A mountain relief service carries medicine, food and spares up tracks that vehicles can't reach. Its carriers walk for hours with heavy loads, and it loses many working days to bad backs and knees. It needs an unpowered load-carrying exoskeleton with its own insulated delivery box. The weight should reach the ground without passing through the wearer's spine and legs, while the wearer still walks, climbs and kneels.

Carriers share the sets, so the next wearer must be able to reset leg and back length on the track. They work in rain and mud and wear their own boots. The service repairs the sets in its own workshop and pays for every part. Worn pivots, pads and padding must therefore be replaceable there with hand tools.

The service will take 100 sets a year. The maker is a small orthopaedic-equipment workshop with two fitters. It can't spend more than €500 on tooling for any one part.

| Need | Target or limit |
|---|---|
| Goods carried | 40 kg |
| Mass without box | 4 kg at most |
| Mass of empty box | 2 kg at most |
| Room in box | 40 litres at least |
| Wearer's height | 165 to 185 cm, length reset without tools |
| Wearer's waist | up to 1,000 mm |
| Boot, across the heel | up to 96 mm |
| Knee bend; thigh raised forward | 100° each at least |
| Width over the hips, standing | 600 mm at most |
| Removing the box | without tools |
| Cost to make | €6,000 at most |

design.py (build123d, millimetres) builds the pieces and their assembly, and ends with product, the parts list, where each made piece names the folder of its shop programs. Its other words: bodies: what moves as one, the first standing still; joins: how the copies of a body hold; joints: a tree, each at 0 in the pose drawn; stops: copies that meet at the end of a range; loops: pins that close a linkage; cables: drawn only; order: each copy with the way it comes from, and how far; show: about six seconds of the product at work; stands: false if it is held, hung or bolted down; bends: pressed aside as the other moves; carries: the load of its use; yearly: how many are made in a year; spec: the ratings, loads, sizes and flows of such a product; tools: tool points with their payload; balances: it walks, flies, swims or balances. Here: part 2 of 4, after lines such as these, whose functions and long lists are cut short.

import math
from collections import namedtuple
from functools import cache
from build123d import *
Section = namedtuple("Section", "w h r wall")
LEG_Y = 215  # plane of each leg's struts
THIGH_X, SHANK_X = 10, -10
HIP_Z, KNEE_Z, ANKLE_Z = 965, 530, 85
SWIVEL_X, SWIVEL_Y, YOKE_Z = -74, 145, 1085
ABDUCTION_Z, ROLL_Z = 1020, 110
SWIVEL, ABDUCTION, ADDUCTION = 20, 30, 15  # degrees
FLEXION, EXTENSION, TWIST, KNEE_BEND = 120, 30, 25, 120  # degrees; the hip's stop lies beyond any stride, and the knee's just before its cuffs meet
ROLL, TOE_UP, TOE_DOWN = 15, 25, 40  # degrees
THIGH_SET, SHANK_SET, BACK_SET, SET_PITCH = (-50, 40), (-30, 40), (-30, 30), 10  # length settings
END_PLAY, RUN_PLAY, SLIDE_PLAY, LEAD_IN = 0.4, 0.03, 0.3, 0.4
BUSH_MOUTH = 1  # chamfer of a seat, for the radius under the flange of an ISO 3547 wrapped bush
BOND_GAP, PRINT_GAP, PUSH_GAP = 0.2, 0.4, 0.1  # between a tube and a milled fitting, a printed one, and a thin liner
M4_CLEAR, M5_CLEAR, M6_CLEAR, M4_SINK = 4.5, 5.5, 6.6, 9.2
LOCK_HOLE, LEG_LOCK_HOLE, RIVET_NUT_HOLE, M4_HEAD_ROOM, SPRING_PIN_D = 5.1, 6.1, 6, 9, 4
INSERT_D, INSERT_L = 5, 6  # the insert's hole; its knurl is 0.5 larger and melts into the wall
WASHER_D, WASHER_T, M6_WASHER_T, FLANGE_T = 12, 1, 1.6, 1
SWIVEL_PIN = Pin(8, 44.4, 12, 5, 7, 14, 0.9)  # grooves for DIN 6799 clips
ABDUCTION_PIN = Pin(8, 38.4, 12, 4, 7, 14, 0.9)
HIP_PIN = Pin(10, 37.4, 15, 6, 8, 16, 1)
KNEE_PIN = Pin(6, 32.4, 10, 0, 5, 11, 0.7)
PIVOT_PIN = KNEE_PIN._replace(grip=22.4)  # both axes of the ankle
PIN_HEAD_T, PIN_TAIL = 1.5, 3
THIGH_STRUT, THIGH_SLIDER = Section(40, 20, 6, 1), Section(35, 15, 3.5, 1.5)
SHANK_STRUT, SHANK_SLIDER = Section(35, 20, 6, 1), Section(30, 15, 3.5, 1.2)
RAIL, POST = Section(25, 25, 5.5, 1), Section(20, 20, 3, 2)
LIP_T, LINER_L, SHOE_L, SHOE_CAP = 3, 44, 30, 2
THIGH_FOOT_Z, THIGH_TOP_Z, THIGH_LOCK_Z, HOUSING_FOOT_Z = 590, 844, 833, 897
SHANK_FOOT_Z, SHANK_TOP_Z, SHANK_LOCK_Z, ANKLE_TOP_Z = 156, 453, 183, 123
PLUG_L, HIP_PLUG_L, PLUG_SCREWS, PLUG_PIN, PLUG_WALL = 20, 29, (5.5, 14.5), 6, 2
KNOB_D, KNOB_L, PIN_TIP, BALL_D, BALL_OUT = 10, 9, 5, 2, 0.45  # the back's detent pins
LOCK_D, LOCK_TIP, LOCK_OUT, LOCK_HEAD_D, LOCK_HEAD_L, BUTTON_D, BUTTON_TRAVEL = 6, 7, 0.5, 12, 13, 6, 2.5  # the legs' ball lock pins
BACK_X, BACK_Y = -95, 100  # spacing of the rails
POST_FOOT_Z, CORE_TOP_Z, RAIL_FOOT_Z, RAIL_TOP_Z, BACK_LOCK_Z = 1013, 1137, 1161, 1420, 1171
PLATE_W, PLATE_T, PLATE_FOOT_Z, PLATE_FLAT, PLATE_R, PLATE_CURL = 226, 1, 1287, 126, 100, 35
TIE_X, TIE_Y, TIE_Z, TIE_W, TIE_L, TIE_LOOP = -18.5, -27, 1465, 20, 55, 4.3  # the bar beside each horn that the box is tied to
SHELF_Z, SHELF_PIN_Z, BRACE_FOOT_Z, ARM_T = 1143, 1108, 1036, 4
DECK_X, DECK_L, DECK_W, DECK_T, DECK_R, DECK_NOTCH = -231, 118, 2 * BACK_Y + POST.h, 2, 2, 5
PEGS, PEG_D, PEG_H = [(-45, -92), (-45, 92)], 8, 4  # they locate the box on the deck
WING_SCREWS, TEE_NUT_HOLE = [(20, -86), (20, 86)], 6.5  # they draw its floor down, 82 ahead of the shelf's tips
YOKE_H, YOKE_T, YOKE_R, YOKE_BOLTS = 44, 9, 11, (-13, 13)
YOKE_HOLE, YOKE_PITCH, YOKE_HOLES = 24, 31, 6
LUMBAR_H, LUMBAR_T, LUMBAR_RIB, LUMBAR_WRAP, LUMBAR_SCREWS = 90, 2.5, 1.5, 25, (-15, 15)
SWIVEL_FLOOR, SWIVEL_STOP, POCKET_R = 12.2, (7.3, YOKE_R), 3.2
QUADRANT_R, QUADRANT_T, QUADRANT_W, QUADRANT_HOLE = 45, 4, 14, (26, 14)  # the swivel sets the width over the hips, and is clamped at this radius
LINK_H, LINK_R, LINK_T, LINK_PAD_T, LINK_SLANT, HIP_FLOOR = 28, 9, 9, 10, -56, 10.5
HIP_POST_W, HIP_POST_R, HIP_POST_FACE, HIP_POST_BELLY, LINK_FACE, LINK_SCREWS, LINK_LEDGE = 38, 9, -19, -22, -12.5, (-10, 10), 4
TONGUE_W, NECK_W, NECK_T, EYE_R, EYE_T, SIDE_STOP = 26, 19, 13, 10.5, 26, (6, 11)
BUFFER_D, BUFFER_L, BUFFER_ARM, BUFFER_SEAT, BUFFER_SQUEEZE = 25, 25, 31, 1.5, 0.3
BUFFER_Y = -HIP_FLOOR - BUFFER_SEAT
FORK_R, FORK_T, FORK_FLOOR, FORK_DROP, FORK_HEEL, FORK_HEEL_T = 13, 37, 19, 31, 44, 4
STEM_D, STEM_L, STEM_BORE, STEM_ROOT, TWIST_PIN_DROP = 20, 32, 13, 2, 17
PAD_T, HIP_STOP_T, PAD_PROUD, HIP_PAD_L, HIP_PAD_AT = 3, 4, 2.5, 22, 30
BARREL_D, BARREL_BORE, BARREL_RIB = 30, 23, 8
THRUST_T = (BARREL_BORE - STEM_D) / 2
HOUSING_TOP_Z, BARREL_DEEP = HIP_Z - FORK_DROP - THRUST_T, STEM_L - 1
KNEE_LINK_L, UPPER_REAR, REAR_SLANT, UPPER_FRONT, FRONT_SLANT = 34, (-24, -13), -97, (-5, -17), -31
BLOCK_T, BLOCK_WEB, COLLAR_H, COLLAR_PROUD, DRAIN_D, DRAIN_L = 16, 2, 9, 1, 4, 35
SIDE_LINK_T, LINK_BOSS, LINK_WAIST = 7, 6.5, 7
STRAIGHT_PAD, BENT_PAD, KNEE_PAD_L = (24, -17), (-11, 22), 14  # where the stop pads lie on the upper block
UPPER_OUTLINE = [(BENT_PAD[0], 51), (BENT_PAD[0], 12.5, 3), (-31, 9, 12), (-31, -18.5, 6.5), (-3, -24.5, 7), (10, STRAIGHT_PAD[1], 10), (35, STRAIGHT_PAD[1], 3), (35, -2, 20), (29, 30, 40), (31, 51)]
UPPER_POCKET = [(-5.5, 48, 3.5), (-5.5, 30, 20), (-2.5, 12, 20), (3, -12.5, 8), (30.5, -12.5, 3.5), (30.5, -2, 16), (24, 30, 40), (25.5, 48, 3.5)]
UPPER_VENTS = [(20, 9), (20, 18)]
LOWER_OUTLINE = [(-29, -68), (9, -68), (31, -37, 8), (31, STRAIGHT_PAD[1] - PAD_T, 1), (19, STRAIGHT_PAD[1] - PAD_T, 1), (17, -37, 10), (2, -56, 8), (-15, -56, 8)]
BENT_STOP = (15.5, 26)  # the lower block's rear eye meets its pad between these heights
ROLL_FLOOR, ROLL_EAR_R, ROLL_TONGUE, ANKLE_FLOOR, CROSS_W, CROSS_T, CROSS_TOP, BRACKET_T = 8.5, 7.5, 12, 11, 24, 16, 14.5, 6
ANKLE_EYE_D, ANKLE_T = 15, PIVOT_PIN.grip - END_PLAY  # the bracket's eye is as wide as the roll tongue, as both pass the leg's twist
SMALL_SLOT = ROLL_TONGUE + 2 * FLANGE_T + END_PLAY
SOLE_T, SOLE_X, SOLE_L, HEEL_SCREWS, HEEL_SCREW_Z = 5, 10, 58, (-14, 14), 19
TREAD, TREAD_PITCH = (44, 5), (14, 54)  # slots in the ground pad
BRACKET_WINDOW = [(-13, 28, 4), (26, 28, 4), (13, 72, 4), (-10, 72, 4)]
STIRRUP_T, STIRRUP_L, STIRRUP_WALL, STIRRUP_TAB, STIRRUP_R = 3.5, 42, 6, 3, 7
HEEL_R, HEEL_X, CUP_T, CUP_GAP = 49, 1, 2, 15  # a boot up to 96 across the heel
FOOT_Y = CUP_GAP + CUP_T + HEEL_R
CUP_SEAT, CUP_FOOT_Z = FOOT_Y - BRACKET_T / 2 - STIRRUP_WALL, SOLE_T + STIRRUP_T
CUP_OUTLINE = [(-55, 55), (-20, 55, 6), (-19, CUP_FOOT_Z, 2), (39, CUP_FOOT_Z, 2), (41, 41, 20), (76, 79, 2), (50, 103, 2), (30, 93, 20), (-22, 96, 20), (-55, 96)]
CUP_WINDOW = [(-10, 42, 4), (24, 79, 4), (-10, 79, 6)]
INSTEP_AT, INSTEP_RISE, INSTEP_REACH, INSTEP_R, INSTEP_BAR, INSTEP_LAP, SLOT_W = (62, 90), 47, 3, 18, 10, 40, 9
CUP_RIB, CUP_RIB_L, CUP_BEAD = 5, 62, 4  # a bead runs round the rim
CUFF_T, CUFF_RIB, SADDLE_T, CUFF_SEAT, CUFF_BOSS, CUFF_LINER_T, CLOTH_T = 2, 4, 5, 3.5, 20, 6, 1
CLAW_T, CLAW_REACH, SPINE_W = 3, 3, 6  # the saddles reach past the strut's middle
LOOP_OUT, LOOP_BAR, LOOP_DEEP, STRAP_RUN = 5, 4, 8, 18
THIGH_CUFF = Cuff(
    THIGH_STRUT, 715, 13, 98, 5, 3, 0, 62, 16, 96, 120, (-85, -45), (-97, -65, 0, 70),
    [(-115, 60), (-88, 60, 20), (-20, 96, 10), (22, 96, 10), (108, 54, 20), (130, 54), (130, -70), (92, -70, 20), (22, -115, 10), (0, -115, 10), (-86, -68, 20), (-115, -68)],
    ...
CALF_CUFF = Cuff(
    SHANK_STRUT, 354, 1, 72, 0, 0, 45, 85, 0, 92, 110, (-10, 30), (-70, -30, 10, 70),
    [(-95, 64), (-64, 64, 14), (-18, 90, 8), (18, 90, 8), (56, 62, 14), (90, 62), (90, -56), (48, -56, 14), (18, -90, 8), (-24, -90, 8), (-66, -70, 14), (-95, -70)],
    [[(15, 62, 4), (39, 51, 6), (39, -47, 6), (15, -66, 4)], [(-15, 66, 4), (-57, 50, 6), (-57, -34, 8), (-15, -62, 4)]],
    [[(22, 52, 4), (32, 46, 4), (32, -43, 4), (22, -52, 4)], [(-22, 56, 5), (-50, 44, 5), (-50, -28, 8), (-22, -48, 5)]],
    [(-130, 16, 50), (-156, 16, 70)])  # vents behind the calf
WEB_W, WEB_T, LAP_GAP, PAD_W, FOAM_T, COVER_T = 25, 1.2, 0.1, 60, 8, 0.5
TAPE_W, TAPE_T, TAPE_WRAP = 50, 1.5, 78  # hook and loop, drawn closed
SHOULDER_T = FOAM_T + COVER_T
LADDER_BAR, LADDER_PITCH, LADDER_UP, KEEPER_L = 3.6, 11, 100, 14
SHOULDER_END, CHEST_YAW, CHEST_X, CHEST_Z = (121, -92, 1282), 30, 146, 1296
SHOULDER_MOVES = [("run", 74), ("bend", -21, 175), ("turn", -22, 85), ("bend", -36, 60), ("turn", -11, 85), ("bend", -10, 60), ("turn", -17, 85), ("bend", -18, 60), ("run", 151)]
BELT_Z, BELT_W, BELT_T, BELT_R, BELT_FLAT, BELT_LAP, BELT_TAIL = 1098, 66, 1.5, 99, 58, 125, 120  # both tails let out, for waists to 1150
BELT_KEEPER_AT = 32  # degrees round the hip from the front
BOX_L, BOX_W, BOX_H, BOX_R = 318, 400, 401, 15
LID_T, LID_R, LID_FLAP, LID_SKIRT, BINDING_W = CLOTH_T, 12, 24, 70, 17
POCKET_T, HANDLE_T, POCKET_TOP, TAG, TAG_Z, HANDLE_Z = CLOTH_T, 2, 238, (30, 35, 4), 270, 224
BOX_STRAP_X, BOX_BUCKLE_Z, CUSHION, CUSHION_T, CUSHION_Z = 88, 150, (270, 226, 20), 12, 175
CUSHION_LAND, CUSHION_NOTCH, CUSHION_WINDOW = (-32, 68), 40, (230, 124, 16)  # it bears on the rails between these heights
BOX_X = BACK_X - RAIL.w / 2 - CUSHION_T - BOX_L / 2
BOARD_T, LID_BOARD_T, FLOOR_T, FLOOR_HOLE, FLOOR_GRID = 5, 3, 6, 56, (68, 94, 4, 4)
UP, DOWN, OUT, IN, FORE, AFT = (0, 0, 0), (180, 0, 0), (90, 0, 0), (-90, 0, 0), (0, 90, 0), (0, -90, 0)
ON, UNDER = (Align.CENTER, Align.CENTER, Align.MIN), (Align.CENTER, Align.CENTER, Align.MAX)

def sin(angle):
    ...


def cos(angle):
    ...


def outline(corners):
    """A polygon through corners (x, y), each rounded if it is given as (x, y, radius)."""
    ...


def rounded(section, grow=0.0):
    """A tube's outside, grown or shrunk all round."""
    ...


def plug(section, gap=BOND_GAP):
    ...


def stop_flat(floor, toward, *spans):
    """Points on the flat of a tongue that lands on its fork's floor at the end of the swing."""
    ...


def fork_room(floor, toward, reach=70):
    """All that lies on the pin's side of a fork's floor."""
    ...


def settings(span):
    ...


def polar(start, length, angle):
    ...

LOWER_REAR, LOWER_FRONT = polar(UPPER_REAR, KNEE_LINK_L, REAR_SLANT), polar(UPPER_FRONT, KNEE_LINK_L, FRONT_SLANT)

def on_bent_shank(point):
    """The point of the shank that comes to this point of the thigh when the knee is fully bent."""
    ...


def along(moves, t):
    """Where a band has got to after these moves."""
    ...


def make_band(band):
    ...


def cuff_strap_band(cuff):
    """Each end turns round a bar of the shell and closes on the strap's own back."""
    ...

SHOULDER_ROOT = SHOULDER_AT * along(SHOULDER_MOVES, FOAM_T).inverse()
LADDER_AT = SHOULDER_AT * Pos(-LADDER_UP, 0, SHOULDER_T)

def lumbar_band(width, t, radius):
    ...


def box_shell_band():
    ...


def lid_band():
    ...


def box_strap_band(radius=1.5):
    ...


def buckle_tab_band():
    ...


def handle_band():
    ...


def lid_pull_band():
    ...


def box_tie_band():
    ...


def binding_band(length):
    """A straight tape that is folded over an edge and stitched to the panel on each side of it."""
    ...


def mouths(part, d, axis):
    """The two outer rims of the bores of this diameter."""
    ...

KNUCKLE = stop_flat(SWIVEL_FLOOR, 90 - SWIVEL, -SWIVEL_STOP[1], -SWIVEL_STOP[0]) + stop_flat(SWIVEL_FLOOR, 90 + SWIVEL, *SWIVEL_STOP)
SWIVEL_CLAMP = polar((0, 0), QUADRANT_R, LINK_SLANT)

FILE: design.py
def make_lumbar_plate():
    """Spreads the yoke's push over the small of the back. Two ribs lie on the yoke."""
    rows = [YOKE_Z + z - BELT_Z for z in LUMBAR_SCREWS]
    with BuildPart() as plate:
        add(make_band(lumbar_band(LUMBAR_H, LUMBAR_T, BELT_R + BELT_T + TAPE_T)))
        fillet(plate.edges().filter_by(lambda e: abs(e.length - LUMBAR_T) < 0.01 and e.center().Z < 0), 16)
        with BuildSketch(Plane.XY.offset(LUMBAR_T)), Locations(*[(0, y) for y in rows]):
            SlotOverall(2 * BELT_FLAT - 2, 12)
        extrude(amount=LUMBAR_RIB)
        with Locations(*[Location((side * YOKE_PITCH, y, 0), DOWN) for side in (-1, 1) for y in rows]):
            CounterSinkHole(M4_CLEAR / 2, M4_SINK / 2, LUMBAR_T + LUMBAR_RIB, 90)
    return plate.part


def make_hip_link():
    """Its origin is on the swivel axis. Its web swells round the clamp screw, whose boss is level with the bushes' flanges. Turned over, it serves the left side."""
    x, y = THIGH_X - SWIVEL_X, SWIVEL_Y - LEG_Y + LINK_FACE
    tip, web = x + HIP_POST_W / 2, [(14, LINK_T), (QUADRANT_R - 13, LINK_T), (QUADRANT_R - 3, QUADRANT_W), (QUADRANT_R + 3, QUADRANT_W), (QUADRANT_R + 13, LINK_T)]
    back, front = ([(*stop_flat(at, LINK_SLANT, side * t / 2)[0], 8) for at, t in web] for side in (-1, 1))
    heel, crook = ((p[0] + (level - p[1]) * cos(LINK_SLANT) / sin(LINK_SLANT), level) for p, level in ((back[0], y), (front[0], y + LINK_PAD_T)))
    with BuildPart() as link:
        extrude(outline([*KNUCKLE, (-6, -LINK_R, 7), *back, (*heel, 18), (tip, y, 1), (tip, y + LINK_PAD_T, 4), (*crook, 20), *front[::-1]]), LINK_H / 2, both=True)
        Hole(SWIVEL_PIN.d / 2 + 1)  # bush seat, H7
        chamfer(mouths(link, SWIVEL_PIN.d + 2, Axis.Z), BUSH_MOUTH)
        with Locations(SWIVEL_CLAMP):
            Cylinder(WASHER_D / 2, LINK_H + 2 * FLANGE_T)
            Hole(3)  # M6
        with Locations(*[Location((x + dx, y, 0), IN) for dx in LINK_SCREWS]):
            Cylinder(3, LINK_PAD_T, align=ON, mode=Mode.SUBTRACT)  # M6
    return link.part


def make_hip_post():
    """Its origin is on the abduction axis. The link sits in a channel, whose ledges back up the two screws; below it is the buffer's seat."""
    link, r, inside = YOKE_Z - ABDUCTION_Z, HIP_POST_R, -HIP_FLOOR
    top = link + LINK_H / 2 + LINK_LEDGE
    with BuildPart() as post:
        with BuildSketch(Plane.YZ):
            add(outline([(inside - 6, -r, 2), (r, -r, r), (r, 4, r), (inside, BUFFER_ARM - 8, 8), (inside, top, 1), (HIP_POST_FACE + 3, top, 2), (HIP_POST_FACE, link + 8, 8),
                         (HIP_POST_FACE, link - 8, 8), (HIP_POST_BELLY, link - LINK_H / 2, 8), (HIP_POST_BELLY, BUFFER_ARM - 4, 40)]))
        extrude(amount=HIP_POST_W / 2, both=True)
        with BuildSketch(Plane.YZ):  # the fork's floor ends the swing inward, and the bevel under it the swing outward
            add(fork_room(HIP_FLOOR, 180))
            add(fork_room(NECK_T / 2, 180 - ABDUCTION))
        extrude(amount=TONGUE_W / 2 + FLANGE_T + END_PLAY / 2, both=True, mode=Mode.SUBTRACT)
        with Locations(Location((0, LINK_FACE, link), IN)):
            Box(HIP_POST_W, LINK_H + PUSH_GAP, r, align=ON, mode=Mode.SUBTRACT)
        with Locations(Location((0, BUFFER_Y, BUFFER_ARM), IN)):
            Cylinder((BUFFER_D + 0.5) / 2, r, align=ON, mode=Mode.SUBTRACT)
        with Locations(*[Location((x, 0, link), OUT) for x in LINK_SCREWS]):
            Cylinder(M6_CLEAR / 2, HIP_POST_W, mode=Mode.SUBTRACT)
        Cylinder(ABDUCTION_PIN.d / 2, HIP_POST_W, rotation=FORE, mode=Mode.SUBTRACT)
        chamfer(mouths(post, ABDUCTION_PIN.d, Axis.X), LEAD_IN)
    return post.part


@cache
def make_right_hip_cross_block():
    """Its origin is on the flexion axis. The beak behind lands on the hip stop; the tongue above turns on the abduction axis, and its lever presses the buffer."""
    rise, half, neck = ABDUCTION_Z - HIP_Z, NECK_W / 2, NECK_T / 2
    face, tip = BUFFER_Y + BUFFER_L - BUFFER_SQUEEZE, BUFFER_ARM + BUFFER_D / 2
    forward = stop_flat(FORK_FLOOR, FLEXION - 90, 7, (FORK_FLOOR * cos(FLEXION - 90) - half) / sin(FLEXION - 90))
    beak = stop_flat(FORK_FLOOR - PAD_PROUD, -90 - EXTENSION, -HIP_PAD_AT - HIP_PAD_L / 2, HIP_PAD_L / 2 - HIP_PAD_AT)
    tongue = [(half, rise - 20, 20), (TONGUE_W / 2, rise - 9, 6), (TONGUE_W / 2, rise + tip, 12)]
    eye = [(EYE_T / 2, -30), (EYE_T / 2, 11, 6), (neck, 20, 14)]
    lever = [(neck, -11, 14), (face + 10.5, 11, 14), (face + 1.5, tip + 1), (face, tip + 1), (face, tip - BUFFER_D - 4.5, 7.5), (4, 8, 7.5),
             *stop_flat(HIP_FLOOR, 180 - ADDUCTION, -SIDE_STOP[1], -SIDE_STOP[0]), (-HIP_FLOOR + 1, -2, 8), (-neck, -8, 7.5)]
    with BuildPart() as block:
        with BuildSketch(Plane.XZ):
            add(outline([(EYE_R, -EYE_R - 3, EYE_R), forward[0], (*forward[1], 6), *tongue, *[(-x, *rest) for x, *rest in tongue[::-1]], (-half, 11, 9),
                         (*polar(beak[0], 4, 90 - EXTENSION), 1), *beak]))
        extrude(amount=EYE_T, both=True)
        with BuildSketch(Plane.YZ):
            add(outline(eye + [(y, z + rise, *r) for y, z, *r in lever] + [(-y, *rest) for y, *rest in eye[::-1]]))
        extrude(amount=2 * FORK_HEEL, both=True, mode=Mode.INTERSECT)
        Cylinder(HIP_PIN.d / 2 + 1, EYE_T, rotation=OUT, mode=Mode.SUBTRACT)  # bush seats, H7
        with Locations((0, 0, rise)):
            Cylinder(ABDUCTION_PIN.d / 2 + 1, TONGUE_W, rotation=FORE, mode=Mode.SUBTRACT)
        chamfer(mouths(block, HIP_PIN.d + 2, Axis.Y) + mouths(block, ABDUCTION_PIN.d + 2, Axis.X), BUSH_MOUTH)
    return block.part


def make_left_hip_cross_block():
    return mirror(make_right_hip_cross_block(), Plane.XZ)


HIP_SLOT = EYE_T + 2 * FLANGE_T + END_PLAY


def make_hip_fork():
    """Its origin is on the flexion axis; its stem is the axis of the thigh's rotation, and its heel carries the stop pad."""
    with BuildPart() as fork:
        with BuildSketch(Plane.XZ):
            add(outline([(-FORK_R, -FORK_DROP), (FORK_R, -FORK_DROP), (FORK_R, EYE_R, EYE_R), (-EYE_R, EYE_R, EYE_R), (-EYE_R, -FORK_FLOOR, 6),
                         (-FORK_HEEL, -FORK_FLOOR), (-FORK_HEEL, -FORK_FLOOR - FORK_HEEL_T, 2)]))
            Circle(HIP_PIN.d / 2, mode=Mode.SUBTRACT)
        extrude(amount=FORK_T / 2, both=True)
        with BuildSketch(Plane.XZ):
            add(fork_room(FORK_FLOOR, -90))
        extrude(amount=HIP_SLOT / 2, both=True, mode=Mode.SUBTRACT)
        with BuildSketch(Plane.XY.offset(-FORK_FLOOR)), Locations((-HIP_PAD_AT, 0)):  # closed seat of the stop pad
            RectangleRounded(HIP_PAD_L + 1, EYE_T + 3, POCKET_R)
        extrude(amount=PAD_PROUD - HIP_STOP_T, mode=Mode.SUBTRACT)
        with Locations((0, 0, -FORK_DROP)):
            Cylinder((STEM_D - RUN_PLAY) / 2, STEM_L, align=UNDER)
        fillet(mouths(fork, STEM_D - RUN_PLAY, Axis.Z)[-1], STEM_ROOT)
        chamfer(fork.edges().group_by(Axis.Z)[0] + mouths(fork, HIP_PIN.d, Axis.Y), LEAD_IN)
        with Locations((0, 0, -FORK_DROP - STEM_L)):
            Cylinder(STEM_BORE / 2, STEM_L - 5, align=ON, mode=Mode.SUBTRACT)
        with Locations((0, 0, -FORK_DROP - TWIST_PIN_DROP)):
            Cylinder(SPRING_PIN_D / 2, FORK_T, rotation=OUT, mode=Mode.SUBTRACT)
    return fork.part


def make_hip_stop():
    return make_panel(oblong(HIP_PAD_L, EYE_T, POCKET_R), HIP_STOP_T)


def slider_plug(section):
    """The hollow plug of a fitting that is bonded and pinned into a slider."""
    with BuildSketch() as sketch:
        add(plug(section))
        SlotOverall(section.w - 2 * (section.wall + PLUG_WALL + 1), section.h - 2 * (section.wall + PLUG_WALL), mode=Mode.SUBTRACT)
    return sketch.sketch


def make_rotation_housing():
    """Its origin is on the thigh slider's upper end."""
    height = HOUSING_TOP_Z - HOUSING_FOOT_Z
    slot = BARREL_D * sin(TWIST + math.degrees(math.asin(SPRING_PIN_D / BARREL_D)))  # the cross pin meets its ends
    with BuildPart() as housing:
        extrude(slider_plug(THIGH_SLIDER), -HIP_PLUG_L)
        extrude(plug(THIGH_SLIDER), PLUG_L - HIP_PLUG_L)
        chamfer(housing.faces().sort_by(Axis.Z)[0].outer_wire().edges(), LEAD_IN)
        extrude(rounded(THIGH_STRUT._replace(w=THIGH_SLIDER.w + 2, h=BARREL_D + 1)), LIP_T)
        with BuildSketch():  # the barrel runs out into a rib before and behind
            Circle(BARREL_D / 2)
            rib = [polar((0, 0), BARREL_D / 2, -45), (BARREL_D * cos(45), 0, BARREL_RIB), polar((0, 0), BARREL_D / 2, 45)]
            add(outline(rib + [(-x, -y, *r) for x, y, *r in rib]))
        extrude(amount=height)
        with Locations((0, 0, height)):
            Cylinder(BARREL_BORE / 2, BARREL_DEEP, align=UNDER, mode=Mode.SUBTRACT)  # bush seats, H7
        chamfer(housing.faces().sort_by(Axis.Z)[-1].inner_wires()[0].edges(), BUSH_MOUTH)
        with BuildSketch(Plane.XZ):
            with Locations((0, height + THRUST_T - TWIST_PIN_DROP)):
                SlotOverall(slot, SPRING_PIN_D + END_PLAY)
        extrude(amount=BARREL_D, both=True, mode=Mode.SUBTRACT)
        for z, d in [(-PLUG_PIN, SPRING_PIN_D)] + [(THIGH_LOCK_Z - step - HOUSING_FOOT_Z, LEG_LOCK_HOLE) for step in settings(THIGH_SET)[:2]]:
            with Locations((0, 0, z)):
                Cylinder(d / 2, THIGH_SLIDER.w, rotation=FORE, mode=Mode.SUBTRACT)
    return housing.part


# ================================================================ Knee
def make_knee_block(corners, pins, strut, mouth, deep):
    """A block with a plug that is bonded and screwed into its strut. mouth: the strut's end, facing into the strut. deep: its lightening holes."""
    hollow = min(strut.h - 7, math.floor(strut.w / 2 - 7))
    with BuildPart() as block:
        with BuildSketch(Plane.XZ):
            add(outline(corners))
            with Locations(*pins):
                Circle(KNEE_PIN.d / 2, mode=Mode.SUBTRACT)
        extrude(amount=BLOCK_T / 2, both=True)
        chamfer(mouths(block, KNEE_PIN.d, Axis.Y), LEAD_IN)
        with BuildSketch(mouth):
            add(rounded(strut, COLLAR_PROUD))
        extrude(amount=-COLLAR_H)
        with BuildSketch(mouth):
            add(plug(strut))
        extrude(amount=PLUG_L)
        chamfer(block.faces().sort_by(Axis(mouth.origin, mouth.z_dir))[-1].edges(), LEAD_IN)
        with Locations(mouth.offset(PLUG_L)), GridLocations(hollow + 8, 0, 2, 1):  # the upper block's holes drain into its pockets
            Cylinder(hollow / 2, deep, align=UNDER, mode=Mode.SUBTRACT)
            Cylinder(DRAIN_D / 2, DRAIN_L, align=UNDER, mode=Mode.SUBTRACT)
        with Locations(*[Location(mouth.offset(z).origin, OUT) for z in PLUG_SCREWS]):
            Cylinder(2, strut.h, mode=Mode.SUBTRACT)  # M4
    return block.part


def make_upper_knee_block():
    with BuildPart() as block:
        add(make_knee_block(UPPER_OUTLINE, (UPPER_REAR, UPPER_FRONT), THIGH_STRUT, Plane((THIGH_X, 0, THIGH_FOOT_Z - KNEE_Z)), PLUG_L + COLLAR_H - 2))
        with BuildSketch(Plane.XZ.offset(BLOCK_T / 2), Plane.XZ.offset(-BLOCK_T / 2)):
            add(outline(UPPER_POCKET))
        extrude(amount=(BLOCK_T - BLOCK_WEB) / 2, both=True, mode=Mode.SUBTRACT)
        with Locations(*[Location((x, 0, z), OUT) for x, z in UPPER_VENTS]):
            Cylinder(M4_CLEAR / 2, BLOCK_T, mode=Mode.SUBTRACT)
    return block.part


def make_lower_knee_block():
    """Its horn meets one pad with the leg straight, and its rear eye the other with the knee fully bent."""
    mouth = Plane((SHANK_X, 0, SHANK_TOP_Z - KNEE_Z), x_dir=(1, 0, 0), z_dir=(0, 0, -1))
    nose = [(*on_bent_shank((BENT_PAD[0] - PAD_T, z)), 1) for z in BENT_STOP]
    return make_knee_block(LOWER_OUTLINE + nose, (LOWER_FRONT, LOWER_REAR), SHANK_STRUT, mouth, DRAIN_L)


def make_knee_side_link():
    """One lies on each side of the blocks, front and rear, so that each pair also takes the leg's sideways bending."""
    with BuildPart() as link:
        with BuildSketch() as bone:
            with Locations((KNEE_LINK_L / 2, 0)):
                Rectangle(KNEE_LINK_L, LINK_WAIST)
            with Locations((0, 0), (KNEE_LINK_L, 0)):
                Circle(LINK_BOSS)
            fillet(bone.vertices().filter_by(lambda v: 1 < v.X < KNEE_LINK_L - 1), 10)
        extrude(amount=SIDE_LINK_T / 2, both=True)
        chamfer([e for f in link.faces().filter_by(Axis.Z) for e in f.edges()], LEAD_IN)
        with Locations((0, 0), (KNEE_LINK_L, 0)):
            Hole(KNEE_PIN.d / 2 + 1)  # bush seats, H7
        chamfer(mouths(link, KNEE_PIN.d + 2, Axis.Z).group_by(Axis.Z)[0], BUSH_MOUTH)  # this side faces the blocks
        chamfer(mouths(link, KNEE_PIN.d + 2, Axis.Z).group_by(Axis.Z)[-1], LEAD_IN)
    return link.part


def make_knee_stop():
    with BuildPart() as pad:
        Box(KNEE_PAD_L, BLOCK_T, PAD_T, align=ON)
    return pad.part


# ================================================================ Cuffs
def on_cuff(cuff, angle):
    """A place on the shell's inside, 0 at its front end and -180 at its rear end: x runs round the leg, y up it, z outward."""
    axis = Pos(cuff.ahead, cuff.strut.h / 2 + SADDLE_T + CUFF_T, 0) * Rot(0, cuff.lean, 0) * Rot(-cuff.taper, 0, 0) * Pos(0, cuff.radius, 0)
    return axis * Rot(0, 0, angle - cuff.swing) * Plane((cuff.radius, 0, 0), x_dir=(0, 1, 0), z_dir=(cos(cuff.taper), 0, -sin(cuff.taper))).location


def leg_axis(cuff):
    """The axis of the wearer's leg, seen from a place on the shell."""
    return Axis((0, 0, -cuff.radius / cos(cuff.taper)), (0, cos(cuff.taper), -sin(cuff.taper)))


def make_cuff_layer(cuff, inner, outer, height):
    """Half a cone round the leg, between two distances from the shell's inside."""
    start = on_cuff(cuff, -180)
    with BuildPart() as layer:
        with BuildSketch(Plane(start * Plane.YZ.location)):
            with Locations((0, (inner + outer) / 2)):
                Rectangle(height, outer - inner)
        revolve(axis=leg_axis(cuff).located(start), revolution_arc=180)
    return layer.part


def make_strap_loop(cuff):
    long, foot = cuff.strap / 2 + 1, 0.3 - cuff.trim / 4
    half = [(long, LOOP_OUT, 1), (long, foot), (long + LOOP_BAR, foot), (long + LOOP_BAR, LOOP_OUT + LOOP_BAR, LOOP_BAR)]
    with BuildPart() as loop:
        with BuildSketch(Plane.YZ):
            add(outline(half + [(-x, *rest) for x, *rest in half[::-1]]))
        extrude(amount=-LOOP_DEEP)
        fillet(loop.edges().sort_by(SortBy.LENGTH)[-4:], 0.9)
    return loop.part


def make_cuff(cuff):
    """A half shell with framed windows, and a loop for the strap on each end."""
    face, tall = cuff.strut.h / 2, 300
    with BuildPart() as field:  # all but the raised frames round the windows is thinned
        add(make_cuff_layer(cuff, CUFF_T, 2 * CUFF_RIB, tall))
        with BuildSketch(Plane.XZ):
            add([outline(frame) for frame in cuff.frames])
        extrude(amount=-cuff.radius, mode=Mode.SUBTRACT)
    with BuildPart() as shell:
        add(make_cuff_layer(cuff, -1, CUFF_RIB, tall))
        with BuildSketch(Plane.XZ):
            add(outline(cuff.outline))
        extrude(amount=-3 * cuff.radius, mode=Mode.INTERSECT)
        add(field.part, mode=Mode.SUBTRACT)
        with BuildSketch(Plane.XZ.offset(-face)):  # a spine and two bosses that bear on the strut
            with Locations(*[(0, z) for z in cuff.screws]):
                Circle(CUFF_BOSS / 2)
            with Locations((0, (cuff.ribs[0] + cuff.ribs[-1]) / 2)):
                Rectangle(SPINE_W, cuff.ribs[-1] - cuff.ribs[0])
        extrude(amount=-3 * SADDLE_T)
        with BuildSketch(*[Plane.XY.offset(z) for z in cuff.ribs]):  # saddles that clasp it, and take the cuff's push and twist
            claw = cuff.strut.w / 2 + CLAW_T
            add(outline([(-claw, -CLAW_REACH, 2), (claw, -CLAW_REACH, 2), (claw + 1, face + 4 * SADDLE_T), (-claw - 1, face + 4 * SADDLE_T)]))
            with Locations((0, -face)):
                add(rounded(cuff.strut._replace(h=4 * face), BOND_GAP / 2), mode=Mode.SUBTRACT)
        extrude(amount=CUFF_RIB / 2, both=True)
        with Locations(on_cuff(cuff, 0), on_cuff(cuff, -180) * Rot(0, 0, 180)):
            if cuff.trim:  # the liner stands over the shell's ends
                Box(2 * cuff.trim, tall, 4 * CUFF_RIB, mode=Mode.SUBTRACT)
            with Locations((-cuff.trim, 0)):
                add(make_strap_loop(cuff))
        add(make_cuff_layer(cuff, -4 * SADDLE_T, 0, tall), mode=Mode.SUBTRACT)
        with BuildSketch(Plane.XZ):
            add([outline(window) for window in cuff.windows])
        extrude(amount=-cuff.radius, mode=Mode.SUBTRACT)
        for angle, width, height in cuff.vents:
            with BuildSketch(Plane(on_cuff(cuff, angle))):
                RectangleRounded(width, height, 6)
            extrude(amount=2 * CUFF_RIB, both=True, mode=Mode.SUBTRACT)
        with Locations(*[Location((0, face, z), IN) for z in cuff.screws]):
            Cylinder(M4_CLEAR / 2, 4 * SADDLE_T, align=ON, mode=Mode.SUBTRACT)
            Cylinder(4.75, FLANGE_T, align=ON, mode=Mode.SUBTRACT)  # the rivet nut's head locates the cuff
            with Locations((0, 0, CUFF_SEAT)):
                Cylinder(WASHER_D / 2 + 0.5, 2 * SADDLE_T, align=ON, mode=Mode.SUBTRACT)
    return shell.part


@cache
def make_right_thigh_cuff():
    return make_cuff(THIGH_CUFF)


@cache
def make_right_calf_cuff():
    return make_cuff(CALF_CUFF)


def make_left_thigh_cuff():
    return mirror(make_right_thigh_cuff(), Plane.XZ)


def make_left_calf_cuff():
    return mirror(make_right_calf_cuff(), Plane.XZ)


def make_cuff_liner(cuff):
    """A foam pad on the shell's inside."""
    with BuildPart() as liner:
        with BuildSketch(Plane(on_cuff(cuff, -90).inverse() * on_cuff(cuff, -180) * Plane.YZ.location)):
            with Locations((0, -CUFF_LINER_T / 2)):
                Rectangle(cuff.liner, CUFF_LINER_T)
        revolve(axis=leg_axis(cuff), revolution_arc=180)
    return liner.part


def make_thigh_liner():
    return make_cuff_liner(THIGH_CUFF)


def make_calf_liner():
    return make_cuff_liner(CALF_CUFF)


# ================================================================ Ankle and foot
def make_ankle_fork():
    """Its origin is on the roll axis."""
    top, r = ANKLE_TOP_Z - ROLL_Z, ROLL_EAR_R
    with BuildPart() as fork:
        with BuildSketch(Plane.YZ):
            add(outline([(-r, -r, r), (r, -r, r), (r, top), (-r, top)]))
            Circle(KNEE_PIN.d / 2, mode=Mode.SUBTRACT)
        extrude(amount=(PIVOT_PIN.grip - END_PLAY) / 2, both=True)
        chamfer(mouths(fork, KNEE_PIN.d, Axis.X), LEAD_IN)
        with BuildSketch(Plane.YZ):
            add(fork_room(ROLL_FLOOR, 90))
        extrude(amount=ROLL_TONGUE / 2 + FLANGE_T + END_PLAY / 2, both=True, mode=Mode.SUBTRACT)
        with BuildSketch(Plane.XY.offset(top)):
            add(rounded(SHANK_SLIDER, 1.5))
        extrude(amount=-LIP_T)
        with BuildSketch(Plane.XY.offset(top)):
            add(slider_plug(SHANK_SLIDER))
        extrude(amount=PLUG_L)
        chamfer(fork.faces().sort_by(Axis.Z)[-1].outer_wire().edges(), LEAD_IN)
        with Locations((0, 0, top + PLUG_PIN)):
            Cylinder(SPRING_PIN_D / 2, SHANK_SLIDER.w, rotation=FORE, mode=Mode.SUBTRACT)
    return fork.part


def make_ankle_cross():
    """Its origin is on the flexion axis; the tongue above turns on the roll axis."""
    rise, half = ROLL_Z - ANKLE_Z, CROSS_W / 2
    edge = (CROSS_T / 2 - ROLL_FLOOR * sin(ROLL)) / cos(ROLL)
    flank = [(CROSS_T / 2, CROSS_TOP)] + [(y, z + rise) for y, z in stop_flat(ROLL_FLOOR, 90 - ROLL, -edge, -1.5)]
    with BuildPart() as cross:
        with BuildSketch(Plane.XZ):
            add(outline([(-7, -8, 7), (7, -8, 7), (half, 8, 6), (half, CROSS_TOP), (-half, CROSS_TOP), (-half, 8, 6)]))
            Circle(KNEE_PIN.d / 2, mode=Mode.SUBTRACT)
        extrude(amount=ANKLE_T / 2, both=True)
        with BuildSketch(Plane.XZ):
            add(fork_room(ANKLE_FLOOR, 90))
        extrude(amount=SMALL_SLOT / 2, both=True, mode=Mode.SUBTRACT)
        with BuildSketch(Plane.YZ):
            add(outline(flank + [(-y, z) for y, z in flank[::-1]]))
            with Locations((0, rise)):
                Circle(KNEE_PIN.d / 2 + 1, mode=Mode.SUBTRACT)  # bush seat, H7
        extrude(amount=ROLL_TONGUE / 2, both=True)
        chamfer(mouths(cross, KNEE_PIN.d, Axis.Y), LEAD_IN)
        chamfer(mouths(cross, KNEE_PIN.d + 2, Axis.X), BUSH_MOUTH)
    return cross.part


def make_heel_bracket():
    """From the ankle pin down to the heel plate, on whose ledge it stands."""
    head = [*stop_flat(ANKLE_FLOOR, 90 - TOE_UP, -10, -2), (-2, ANKLE_FLOOR - 0.5, 8), *stop_flat(ANKLE_FLOOR, 90 + TOE_DOWN, 2, 10)]
    rear, front = SOLE_X - SOLE_L / 2, SOLE_X + SOLE_L / 2
    with BuildPart() as bracket:
        with BuildSketch(Plane.XZ):
            add(outline([(rear, CUP_FOOT_Z, 2), (front, CUP_FOOT_Z, 2), (front - 2, 22, 20)] + [(x, z + ANKLE_Z, *r) for x, z, *r in head]))
        extrude(amount=BRACKET_T / 2, both=True)
        chamfer([e for f in bracket.faces().filter_by(Axis.Y) for e in f.edges()], LEAD_IN)
        with BuildSketch(Plane.XZ):
            add(outline(BRACKET_WINDOW))
            with Locations(*[(SOLE_X + x, HEEL_SCREW_Z) for x in HEEL_SCREWS]):
                Circle(M4_CLEAR / 2)
        extrude(amount=BRACKET_T, both=True, mode=Mode.SUBTRACT)
        with Locations(Location((0, 0, ANKLE_Z), OUT)):
            Cylinder(ANKLE_EYE_D / 2, ROLL_TONGUE)
            Hole(KNEE_PIN.d / 2 + 1)  # bush seats, H7
        chamfer(mouths(bracket, KNEE_PIN.d + 2, Axis.Y), BUSH_MOUTH)
    return bracket.part

def make_heel_cup():
    """Its origin is on the floor, in the middle of the shoe's width. It stands on the heel plate, between its wall and its tab."""
    r, span = INSTEP_BAR / 2, WEB_W + 1.5
    with BuildPart() as cup:
        with BuildSketch():
            with Locations((HEEL_X + 60, 0)):
                SlotCenterToCenter(120, 2 * (HEEL_R + CUP_T))
                SlotCenterToCenter(120, 2 * HEEL_R, mode=Mode.SUBTRACT)
        extrude(amount=ROLL_Z)
        with BuildSketch(Plane.XZ):
            add(outline(CUP_OUTLINE))
            add(outline(CUP_WINDOW), mode=Mode.SUBTRACT)
        extrude(amount=FOOT_Y, both=True, mode=Mode.INTERSECT)
        with BuildSketch(Plane.XZ):
            with Locations(Location(INSTEP_AT, INSTEP_RISE)):
                RectangleRounded(2 * SLOT_W, span, 1.5)
        extrude(amount=FOOT_Y, both=True, mode=Mode.SUBTRACT)
        with BuildSketch(Plane.YZ.offset(HEEL_X)), Locations((HEEL_R + CUP_T, CUP_OUTLINE[-1][1] - CUP_BEAD)):
            SlotOverall(CUP_BEAD, CUP_T, rotation=90)
        revolve(axis=Axis((HEEL_X, 0, 0), (0, 0, 1)), revolution_arc=180)
        for side, way in ((-1, IN), (1, OUT)):
            bar = Location((INSTEP_AT[0], side * (HEEL_R + r), INSTEP_AT[1]), (0, -INSTEP_RISE, 0))
            with Locations(bar):  # the load hangs on these bars when the heel lifts
                Cylinder(r - LAP_GAP, span + CUP_RIB)
            with BuildSketch(*[Plane(bar * Pos(0, 0, end * (span + CUP_RIB) / 2)) for end in (-1, 1)]):
                add(outline([(x, side * y, *rest) for x, y, *rest in ((r, -r, 4), (r, r, 4), (-2 * r, r, 20), (-CUP_RIB_L, CUP_T / 2 - r), (-CUP_RIB_L, -r))]))
            extrude(amount=CUP_RIB / 2, both=True)
            with Locations(Location((SOLE_X, side * CUP_SEAT, HEEL_SCREW_Z), way)):
                Cone(6, 9, CUP_SEAT - HEEL_R - 1, align=ON)
                Cylinder(INSERT_D / 2, INSERT_L + 1, align=ON, mode=Mode.SUBTRACT)
    return cup.part


def sole_outline():
    half = [(SOLE_L / 2, -FOOT_Y - BRACKET_T / 2, 2), (SOLE_L / 2, 10, 40), (SOLE_L / 2 - 10, CUP_SEAT + STIRRUP_TAB, 12)]
    return outline(half + [(-x, *rest) for x, *rest in half[::-1]])


def make_heel_plate():
    """A stirrup that the wearer's heel holds down. Its thick wall keeps the heel bracket upright."""
    screws = HEEL_SCREW_Z - SOLE_T
    with BuildPart() as plate:
        extrude(sole_outline(), STIRRUP_T)
        for side, x, t in ((1, STIRRUP_L / 2, STIRRUP_WALL), (-1, STIRRUP_R, STIRRUP_TAB)):  # wall and tab
            with BuildSketch(Plane.XZ.offset(side * CUP_SEAT)):
                add(outline([(-x, 0), (x, 0), (x, screws + STIRRUP_R, STIRRUP_R), (-x, screws + STIRRUP_R, STIRRUP_R)]))
                with Locations((0, screws)):
                    Circle(M4_CLEAR / 2, mode=Mode.SUBTRACT)
            extrude(amount=side * t)
        with Locations(Location((0, -CUP_SEAT - STIRRUP_WALL, screws), IN)):
            Cylinder(M4_HEAD_ROOM / 2, STIRRUP_WALL - STIRRUP_TAB, align=ON, mode=Mode.SUBTRACT)
            with Locations(*[(x, 0) for x in HEEL_SCREWS]):
                Cylinder(2, STIRRUP_WALL, align=ON, mode=Mode.SUBTRACT)  # M4
    return plate.part


def make_panel(sketch, t):
    with BuildPart() as panel:
        extrude(sketch, t)
    return panel.part


def oblong(length, width, radius):
    return rounded(Section(length, width, radius, 0))


def make_ground_pad():
    """Bonded all over to the heel plate, and renewed like a shoe's heel. Slots give it a tread."""
    with BuildPart() as pad:
        extrude(sole_outline(), SOLE_T)
        with BuildSketch(), Locations((0, -4)), GridLocations(*TREAD_PITCH, 3, 2):
            SlotOverall(*TREAD, rotation=90)
        extrude(amount=SOLE_T, mode=Mode.SUBTRACT)
    return pad.part


# ================================================================ Box
def box_side(inset=0.0):
    x = BOX_L / 2 - inset
    return outline([(-x, inset, max(BOX_R - inset, 4)), (x, inset, max(BOX_R - inset, 4)), (x, BOX_H - inset, max(LID_R - inset, 4)), (-x, BOX_H - inset, max(LID_R - inset, 4))])


BOX_HOLES, TEE_NUTS = ([(DECK_X - BOX_X + x, y) for x, y in spots] for spots in (PEGS, WING_SCREWS))
UPRIGHT_L, EDGE_L = BOX_H - LID_R - LID_FLAP - BINDING_W - 1, BOX_L - 2 * BINDING_W


def make_box_shell():
    with BuildPart() as shell:
        add(make_band(box_shell_band()))
        with Locations(*BOX_HOLES):
            Hole(PEG_D / 2 + 0.5)
        with Locations(*TEE_NUTS):
            Hole(TEE_NUT_HOLE / 2)
    return shell.part


def make_box_side():
    return make_panel(box_side(CLOTH_T), CLOTH_T)


def make_box_binding():
    return make_band(binding_band(UPRIGHT_L))


def make_edge_binding():
    return make_band(binding_band(EDGE_L))


def make_box_tie():
    return make_band(box_tie_band())


def make_lid_pull():
    return make_band(lid_pull_band())


def make_box_pocket():
    x = BOX_L / 2 - BINDING_W
    return make_panel(outline([(-x, BINDING_W, 4), (x, BINDING_W, 4), (x, POCKET_TOP), (-x, POCKET_TOP)]), POCKET_T)


def make_box_lid():
    return make_band(lid_band())


def make_lid_skirt():
    x, top = (BOX_L + TAPE_T) / 2 + LID_T, BOX_H + LID_T
    return make_panel(outline([(-x, top - LID_SKIRT, 4), (x, top - LID_SKIRT, 4), (x, top, LID_R + LID_T), (-x, top, LID_R + LID_T)]), LID_T)


def make_box_tag():
    return make_panel(oblong(*TAG), HANDLE_T)


def make_box_cushion():
    """It bears on the back rails, is open between them, and is notched for their sleeves and for the horns' bars."""
    with BuildPart() as cushion:
        extrude(oblong(*CUSHION), CUSHION_T)
        extrude(oblong(*CUSHION_WINDOW), CUSHION_T, mode=Mode.SUBTRACT)
        with BuildSketch(), Locations(*[(-z - math.copysign(CUSHION[0] / 2, z), side * BACK_Y) for z in CUSHION_LAND for side in (-1, 1)]):
            RectangleRounded(CUSHION[0], CUSHION_NOTCH, 6)
        extrude(amount=CUSHION_T, mode=Mode.SUBTRACT)
    return cushion.part


def make_box_handle():
    return make_band(handle_band())


def make_box_strap():
    return make_band(box_strap_band())


def make_buckle_tab():
    return make_band(buckle_tab_band())


BOARD_FOOT = CLOTH_T + FLOOR_T + BOARD_T
BOARD_H = BOX_H - BOARD_FOOT - BOARD_T - LID_R / 2


def make_floor_board():
    """The insulated base, on which the four wall boards stand. Glued together they make a tub that wipes clean."""
    return make_panel(oblong(BOX_L - 7, BOX_W - 2 * CLOTH_T, 2), BOARD_T)


def make_end_board():
    return make_panel(oblong(BOARD_H, BOX_W - 2 * CLOTH_T, 2), BOARD_T)


def make_side_board():
    return make_panel(oblong(BOX_L - 2 * (CLOTH_T + BOARD_T), BOARD_H, 2), BOARD_T)


def make_lid_board():
    return make_panel(oblong(BOX_L - 2 * LID_R, BOX_W - 4 * CLOTH_T, 2), LID_BOARD_T)


def make_box_floor():
    with BuildPart() as floor:
        extrude(oblong(BOX_L - 2 * BOX_R, BOX_W - 4 * CLOTH_T, 6), FLOOR_T)
        with Locations(*BOX_HOLES):
            Hole(PEG_D / 2 + 0.5)
        with Locations(*TEE_NUTS):
            Hole(TEE_NUT_HOLE / 2)
        with GridLocations(*FLOOR_GRID):
            Hole(FLOOR_HOLE / 2)
    return floor.part


# ================================================================ Bought parts
def make_screw(d, length):
    """ISO 7380 button head."""
    head, height, key = {4: (7.6, 2.2, 2.5), 5: (9.5, 2.75, 3), 6: (10.5, 3.3, 4)}[d]
    with BuildPart() as screw:
        with BuildSketch(Plane.XZ):
            with BuildLine():
                Polyline((0.4 * d, height), (0, height), (0, -length), (0.4 * d, -length), (d / 2, 0.1 * d - length), (d / 2, 0), (head / 2, 0), (head / 2, 0.15 * height))
                RadiusArc((head / 2, 0.15 * height), (0.4 * d, height), -head / 2)
            make_face()
        revolve(axis=Axis.Z)
        with BuildSketch(Plane.XY.offset(height)):
            RegularPolygon(key / 2, 6, major_radius=False)
        extrude(amount=-0.6 * height, mode=Mode.SUBTRACT)
    return screw.part


def make_sunk_screw(d, length):
    """ISO 10642, with the top of its head on z = 0."""
    with BuildPart() as screw:
        Cone(d / 2, 1.12 * d, 0.62 * d, align=UNDER)
        Cylinder(d / 2, length, align=UNDER)
        with BuildSketch():
            RegularPolygon(0.625 * d / 2, 6, major_radius=False)
        extrude(amount=-0.4 * d, mode=Mode.SUBTRACT)
    return screw.part


def make_lock_nut(d):
    """ISO 10511."""
    flats, body, height = {4: (7, 3.2, 5), 5: (8, 4.7, 6.2)}[d]
    with BuildPart() as nut:
        with BuildSketch():
            RegularPolygon(flats / 2, 6, major_radius=False)
        extrude(amount=body)
        Cylinder(flats / 2 - 0.25, height, align=ON)
        fillet(nut.edges().group_by(Axis.Z)[-1], 0.6)
        Hole(d / 2)
    return nut.part


def make_ring(bore, d, t):
    """A washer, spacer, plain bush or insert on z = 0."""
    with BuildPart() as ring:
        Cylinder(d / 2, abs(t), align=ON if t > 0 else UNDER)
        Hole(bore / 2)
    return ring.part


def make_buffer():
    with BuildPart() as buffer:
        Cylinder(BUFFER_D / 2, BUFFER_L, align=ON)
    return buffer.part


def make_flanged_bush(bore, length, flange, bend=0.0, wall=FLANGE_T):
    with BuildPart() as bush:
        Cylinder(bore / 2 + wall, length - wall, align=UNDER)
        chamfer(bush.edges().sort_by(Axis.Z)[0], 0.3)
        Cylinder(flange / 2, wall, align=ON)
        Hole(bore / 2)
        if bend:  # where a rolled flange turns into the bore
            fillet(mouths(bush, bore, Axis.Z)[-1], bend)
    return bush.part


def make_clip(pin):
    """DIN 6799."""
    with BuildPart() as clip:
        with BuildSketch():
            Circle(pin.clip_d / 2)
            Circle(pin.groove / 2, mode=Mode.SUBTRACT)
            add(outline([(0, -0.4 * pin.groove), (pin.clip_d, -0.55 * pin.groove), (pin.clip_d, 0.55 * pin.groove), (0, 0.4 * pin.groove)]), mode=Mode.SUBTRACT)
        extrude(amount=pin.clip_t)
    return clip.part


def make_spring_pin(length):
    """ISO 8752."""
    with BuildPart() as pin:
        Cylinder(SPRING_PIN_D / 2, length, align=UNDER)
        chamfer(pin.edges().filter_by(GeomType.CIRCLE), 0.75, 0.4)
        Hole(SPRING_PIN_D / 2 - 0.8)
        with Locations((0, -SPRING_PIN_D / 2, 0)):
            Box(0.48, SPRING_PIN_D, length, align=UNDER, mode=Mode.SUBTRACT)
    return pin.part


def ball_seat(d, grip, out=BALL_OUT):
    return Pos(0, (d - BALL_D) / 2 + out, -grip - 0.85)


def lock_seats(grip):
    return [Location((0, 0, -BOND_GAP), turn) * ball_seat(LOCK_D, grip, LOCK_OUT) for turn in (0, 180)]


def make_ball_lock_pin(grip):
    """A spindle inside holds its two balls out until the button is pressed."""
    with BuildPart() as pin:
        Cylinder((LOCK_D - RUN_PLAY) / 2, grip + LOCK_TIP, align=UNDER)
        Cylinder(LOCK_HEAD_D / 2, LOCK_HEAD_L, align=ON)
        chamfer(pin.edges().group_by(Axis.Z)[0] + pin.edges().group_by(Axis.Z)[-1], 0.9)
        with Locations((0, 0, LOCK_HEAD_L / 2)):  # finger groove
            Torus(LOCK_HEAD_D / 2 + 4, 5.5, mode=Mode.SUBTRACT)
        with Locations((0, 0, LOCK_HEAD_L)):
            Cylinder((BUTTON_D + PUSH_GAP) / 2, BUTTON_D + BUTTON_TRAVEL, align=UNDER, mode=Mode.SUBTRACT)
        with Locations(*lock_seats(grip)):
            Cylinder(BALL_D / 2 + RUN_PLAY, BALL_D + 2 * LOCK_OUT, rotation=IN, mode=Mode.SUBTRACT)
    return pin.part


def make_lock_button():
    with BuildPart() as button, Locations((0, 0, LOCK_HEAD_L - BUTTON_D)):
        Cylinder(BUTTON_D / 2, BUTTON_D + BUTTON_TRAVEL, align=ON)
        chamfer(button.edges().group_by(Axis.Z)[-1], LEAD_IN)
    return button.part


def make_detent_ball():
    with BuildPart() as ball:
        Sphere(BALL_D / 2)
    return ball.part


def make_detent_pin(d, grip, head=KNOB_L):
    with BuildPart() as pin:
        Cylinder((d - RUN_PLAY) / 2, grip + PIN_TIP, align=UNDER)
        Cylinder(KNOB_D / 2, head, align=ON)
        chamfer(pin.edges().group_by(Axis.Z)[0] + pin.edges().group_by(Axis.Z)[-1], 0.7)
        with Locations((0, 0, head / 2)):  # finger groove
            Torus(KNOB_D / 2 + 0.5, head / 4, mode=Mode.SUBTRACT)
        with Locations(ball_seat(d, grip)):  # bore of the sprung ball
            Cylinder(BALL_D / 2 + RUN_PLAY, BALL_D + 3 * BALL_OUT, rotation=IN, mode=Mode.SUBTRACT)
    return pin.part


def make_rivet_nut():
    with BuildPart() as nut:
        Cylinder(4.5, FLANGE_T, align=ON)
        Cylinder(RIVET_NUT_HOLE / 2, 10, align=UNDER)
        Hole(2)
        with Locations((0, 0, -5.5)):
            Cylinder(2.35, 7, align=ON, mode=Mode.SUBTRACT)
    return nut.part


def make_tee_nut(d=5, length=8, flange=17, t=1.2):
    with BuildPart() as nut:
        Cylinder(flange / 2, t, align=ON)
        Cylinder((TEE_NUT_HOLE - BOND_GAP) / 2, length - t, align=UNDER)
        Hole(d / 2)
    return nut.part


def make_wing_screw(d=5, length=10, span=26, height=13):
    """DIN 316."""
    wing = [(d - 1, 1.5), (span / 2, height / 2 - 2, 4), (span / 2, height, 4), (d + 0.5, height, 4), (d / 2, height / 2 - 1)]
    with BuildPart() as screw:
        Cylinder(d / 2, length, align=UNDER)
        chamfer(screw.edges().group_by(Axis.Z)[0], LEAD_IN)
        Cone(1.1 * d, 0.9 * d, height / 2, align=ON)
        with BuildSketch(Plane.XZ):
            add(outline(wing + [(-x, *rest) for x, *rest in wing[::-1]]))
        extrude(amount=d / 4, both=True)
    return screw.part


def socket_depth(b):
    return b.socket - 0.6 * b.bar - b.socket_slots * (b.bar + b.slot)


def make_buckle_socket(b):
    deep = socket_depth(b)
    with BuildPart() as socket:
        with BuildSketch():
            with Locations((-b.socket / 2, 0)):
                RectangleRounded(b.socket, b.w, 0.1 * b.w)
            with Locations(*[(-b.mouth - 0.45 * (deep - b.mouth), side * b.w * 0.62) for side in (-1, 1)]):  # finger bays
                Ellipse(0.42 * (deep - b.mouth), 0.27 * b.w, mode=Mode.SUBTRACT)
            with Locations(*[(b.bar + b.slot / 2 - b.socket + k * (b.bar + b.slot), 0) for k in range(b.socket_slots)]):
                Rectangle(b.slot, b.strap + 1, mode=Mode.SUBTRACT)
        extrude(amount=b.h)
        with BuildSketch(Plane.XZ):
            add(outline([(0, 0), (0, b.h), (-deep * 0.7, b.h), (-b.socket, 0.72 * b.h), (-b.socket, 0.28 * b.h), (-deep * 0.7, 0)]))
        extrude(amount=b.w, both=True, mode=Mode.INTERSECT)
        with Locations((-deep / 2, 0, b.h / 2)):
            Box(deep, 0.84 * b.w, b.h - 2 * b.wall, mode=Mode.SUBTRACT)
        with Locations((-b.mouth - 0.43 * (deep - b.mouth), 0, b.h / 2)):
            Box(0.86 * (deep - b.mouth), b.w + 1, b.h - 2 * b.wall, mode=Mode.SUBTRACT)
    return socket.part


def make_buckle_plug(b):
    tip, base, arm, thick = socket_depth(b) - 1, b.length - b.socket, 0.42 * b.w - 0.2, 0.09 * b.w
    with BuildPart() as male:
        with BuildSketch(Plane.XY.offset(b.wall + 0.2)):
            for side in (-1, 1):  # prongs
                prong = [(1, arm - thick), (1, arm), (-b.mouth - 0.2, arm), (-b.mouth - 0.2, b.w / 2), (-(b.mouth + tip) / 2, 0.47 * b.w, 6),
                         (-tip, 0.24 * b.w), (-tip, 0.17 * b.w), (-(b.mouth + tip) / 2, arm - thick)]
                add(outline([(x, side * y, *r) for x, y, *r in prong]))
            with Locations((1 - tip * 0.42, 0)):
                Rectangle(tip * 0.84, 0.12 * b.w)
        extrude(amount=b.h - 2 * b.wall - 0.4)
        with BuildSketch(Plane.XZ):
            add(outline([(0.1, 0), (0.1, b.h), (0.2 * base, b.h), (base, 0.7 * b.h), (base, 0.3 * b.h), (0.2 * base, 0)]))
        extrude(amount=b.w / 2, both=True)
        with Locations(*[(base - b.bar - b.slot / 2 - k * (b.bar + b.slot), 0) for k in (0, 1)]):
            Box(b.slot, b.strap + 1, 3 * b.h, mode=Mode.SUBTRACT)
    return male.part


def make_ladder_lock():
    """Its origin lies under the bar that the shoulder strap is sewn round."""
    with BuildPart() as lock:
        with BuildSketch():
            with Locations((13, 0)):
                RectangleRounded(34, WEB_W + 6, 2)
                Rectangle(34, WEB_W + 1, mode=Mode.SUBTRACT)
        extrude(amount=5)
        with Locations((0, 0, LADDER_BAR / 2), (LADDER_PITCH, 0, LADDER_BAR / 2)):
            Cylinder(LADDER_BAR / 2 - LAP_GAP, WEB_W + 2, rotation=OUT)
        with Locations((24, 0, 2 * (WEB_T + LAP_GAP))):  # the lip that pinches the tail
            Box(8, WEB_W + 2, 2, align=ON)
    return lock.part


# ================================================================ Pivot pins
def make_pin(pin):
    """Headed, hardened and ground, with a groove for its clip. The head bears on z = 0."""
    with BuildPart() as axle:
        Cylinder((pin.d - RUN_PLAY) / 2, pin.grip + PIN_TAIL, align=UNDER)
        Cylinder(pin.head / 2, PIN_HEAD_T, align=ON)
        chamfer(axle.edges().group_by(Axis.Z)[0] + axle.edges().group_by(Axis.Z)[-1], LEAD_IN)
        with BuildSketch(Plane.XY.offset(-pin.grip)):
            Circle(pin.d)
            Circle(pin.groove / 2, mode=Mode.SUBTRACT)
        extrude(amount=-pin.clip_t - 0.05, mode=Mode.SUBTRACT)
        if pin.bore:
            Hole(pin.bore / 2)
    return axle.part


def make_swivel_pin():
    return make_pin(SWIVEL_PIN)


def make_abduction_pin():
    return make_pin(ABDUCTION_PIN)


def make_hip_pin():
    return make_pin(HIP_PIN)


def make_knee_pin():
    return make_pin(KNEE_PIN)


def make_pivot_pin():
    return make_pin(PIVOT_PIN)


# ================================================================ Places
def leg(x, y, z, way=UP):
    """A place on the right leg; y counts inward from the plane of its struts."""
    return Location((x, y - LEG_Y, z), way)


def back(x, y, z, way=UP):
    """A place on the right back rail."""
    return Location((BACK_X + x, y - BACK_Y, z), way)


def knee(pin, y, way=OUT):
    return leg(pin[0], y, KNEE_Z + pin[1], way)


def on_box(x, out, z, turn=0):
    """A place on the box's right side."""
    return Location((BOX_X + x, -BOX_W / 2 - out, SHELF_Z + z), (90, 0, turn))


def opposite(place):
    plane = Plane(place)
    origin, x_dir, z_dir = (Vector(v.X, -v.Y, v.Z) for v in (plane.origin, plane.x_dir, plane.z_dir))
    return Plane(origin, x_dir, z_dir).location


def pair(piece, *places, turn=UP):
    """Copies at these places on the right side, then on the left, where a one-sided piece is turned round."""
    return [place * piece for place in places] + [opposite(place) * Rot(*turn) * piece for place in places]


def ends(place, width):
    """The two faces of an eye, each looking outward."""
    return place * Pos(0, 0, width / 2), place * Location((0, 0, -width / 2), DOWN)


def head_at(place, pin):
    return place * Pos(0, 0, (pin.grip - END_PLAY) / 2)


def clip_at(place, pin):
    return head_at(place, pin) * Pos(0, 0, -pin.grip - pin.clip_t)


def closed(place, buckle):
    return place * Pos(buckle.socket - buckle.length / 2, 0, WEB_T + buckle.loop - buckle.h / 2)


ABOUT = (0, 0, 180)
SWIVEL_AXIS, ABDUCTION_AXIS, HIP_AXIS = Location((SWIVEL_X, -SWIVEL_Y, YOKE_Z)), leg(THIGH_X, 0, ABDUCTION_Z, FORE), leg(THIGH_X, 0, HIP_Z, IN)
ROLL_AXIS, ANKLE_AXIS, CUP_AXIS = leg(SHANK_X, 0, ROLL_Z, FORE), leg(SHANK_X, 0, ANKLE_Z, IN), leg(SHANK_X + SOLE_X, FOOT_Y, HEEL_SCREW_Z, OUT)
CLAMP_SEAT = SWIVEL_AXIS * Pos(*SWIVEL_CLAMP, LINK_H / 2 + FLANGE_T + QUADRANT_T)
KNEE_PINS = UPPER_FRONT, LOWER_FRONT, UPPER_REAR, LOWER_REAR
KNEE_AXES = [knee(p, -END_PLAY / 2) * Rot(*turn) for p, turn in zip(KNEE_PINS, (UP, UP, ABOUT, ABOUT))]
CLIP_SEATS = [clip_at(axis, pin) * Rot(*ABOUT) for axes, pin in ((KNEE_AXES, KNEE_PIN), ([ROLL_AXIS, ANKLE_AXIS], PIVOT_PIN)) for axis in axes]
BACK_LOCK = back(0, -RAIL.h / 2, BACK_LOCK_Z, OUT)
THIGH_LOCK, SHANK_LOCK = (leg(x, 0, z, (0, 90, 90)) for x, z in ((THIGH_X + THIGH_STRUT.w / 2, THIGH_LOCK_Z), (SHANK_X + SHANK_STRUT.w / 2, SHANK_LOCK_Z)))
SIDE_LINK_Y = (BLOCK_T + END_PLAY) / 2 + FLANGE_T
SIDE_LINKS = [end for p, slant in ((UPPER_FRONT, FRONT_SLANT), (UPPER_REAR, REAR_SLANT)) for end in ends(knee(p, 0) * Rot(0, 0, slant), 2 * SIDE_LINK_Y + SIDE_LINK_T)]
THIGH_CUFF_AT, CALF_CUFF_AT = leg(THIGH_X, 0, THIGH_CUFF.z), leg(SHANK_X, 0, CALF_CUFF.z)
CUFF_NUTS = [at * Location((0, cuff.strut.h / 2, z), IN) for at, cuff in ((THIGH_CUFF_AT, THIGH_CUFF), (CALF_CUFF_AT, CALF_CUFF)) for z in cuff.screws]
LUMBAR_X = SWIVEL_X - YOKE_R + YOKE_T + LUMBAR_RIB + LUMBAR_T
BELT_X = LUMBAR_X + TAPE_T + BELT_T
BELT_AT = Plane((BELT_X, 0, BELT_Z), x_dir=(0, -1, 0), z_dir=(-1, 0, 0)).location
BELT_FRONT = Plane((BELT_X + 2 * BELT_R + BELT_T, 0, BELT_Z), x_dir=(0, -1, 0), z_dir=(1, 0, 0)).location
BELT_KEEPER = BELT_FRONT * along([("run", BELT_FLAT), ("bend", -BELT_KEEPER_AT, BELT_R + BELT_T)], WEB_T) * Location((0, 0, 2 * WEB_T + LAP_GAP), 90)
CHEST_AT = Plane((CHEST_X, 0, CHEST_Z), x_dir=(0, -1, 0), z_dir=(1, 0, 0)).location
PLATE_X = RAIL.w / 2 + FLANGE_T  # the back plate lies on the rivet nuts' heads, and on washers as thick
PLATE_AT = Plane((BACK_X + PLATE_X, 0, PLATE_FOOT_Z), x_dir=(0, 0, 1), z_dir=(1, 0, 0)).location
KEEPERS = [SHOULDER_ROOT * along([*SHOULDER_MOVES[:4], ("turn", SHOULDER_MOVES[4][1] / 2, SHOULDER_MOVES[4][2])], FOAM_T) * Pos(0, 0, SHOULDER_T + WEB_T),
           LADDER_AT * Pos(-2 * KEEPER_L, 0, 2 * WEB_T + LAP_GAP)]
BOX_BUCKLES = [on_box(x, POCKET_T, BOX_BUCKLE_Z, -90) for x in (-BOX_STRAP_X, BOX_STRAP_X)]
BOX_TIE = Plane((BOX_X + BOX_L / 2, TIE_Y - BACK_Y, TIE_Z), x_dir=(0, -1, 0), z_dir=(1, 0, 0)).location
LID_SHUT = Location((BOX_X - BOX_L / 2, 0, SHELF_Z + BOX_H - LID_R - LID_FLAP / 2), AFT)
UPRIGHT_SEAMS = [on_box(side * (BOX_L / 2 - CLOTH_T), 0, BINDING_W + UPRIGHT_L / 2, 90 - side * 90) for side in (-1, 1)]
EDGE_SEAMS = [on_box(0, 0, CLOTH_T, -90), on_box(0, CLOTH_T + LID_T, BOX_H + LID_T - CLOTH_T, 90)]
ARM_Y = -POST.h / 2 - ARM_T
INSTEP = leg(SHANK_X + INSTEP_AT[0], FOOT_Y, INSTEP_AT[1], (0, 90 - INSTEP_RISE, 90)) * Pos(0, 0, INSTEP_REACH + INSTEP_R) * Rot(*ABOUT)
INSTEP_HALF = Pos(HEEL_R - WEB_T - INSTEP_R, 0, 0)


def strap_at(cuff):
    """The middle of a cuff's strap, whose ends pass through the shell's loops."""
    return on_cuff(cuff, 0) * Location((STRAP_RUN, 0, LOOP_OUT - CLOTH_T), ABOUT) * along(cuff_strap_band(cuff).ahead[:-5], CLOTH_T).inverse()
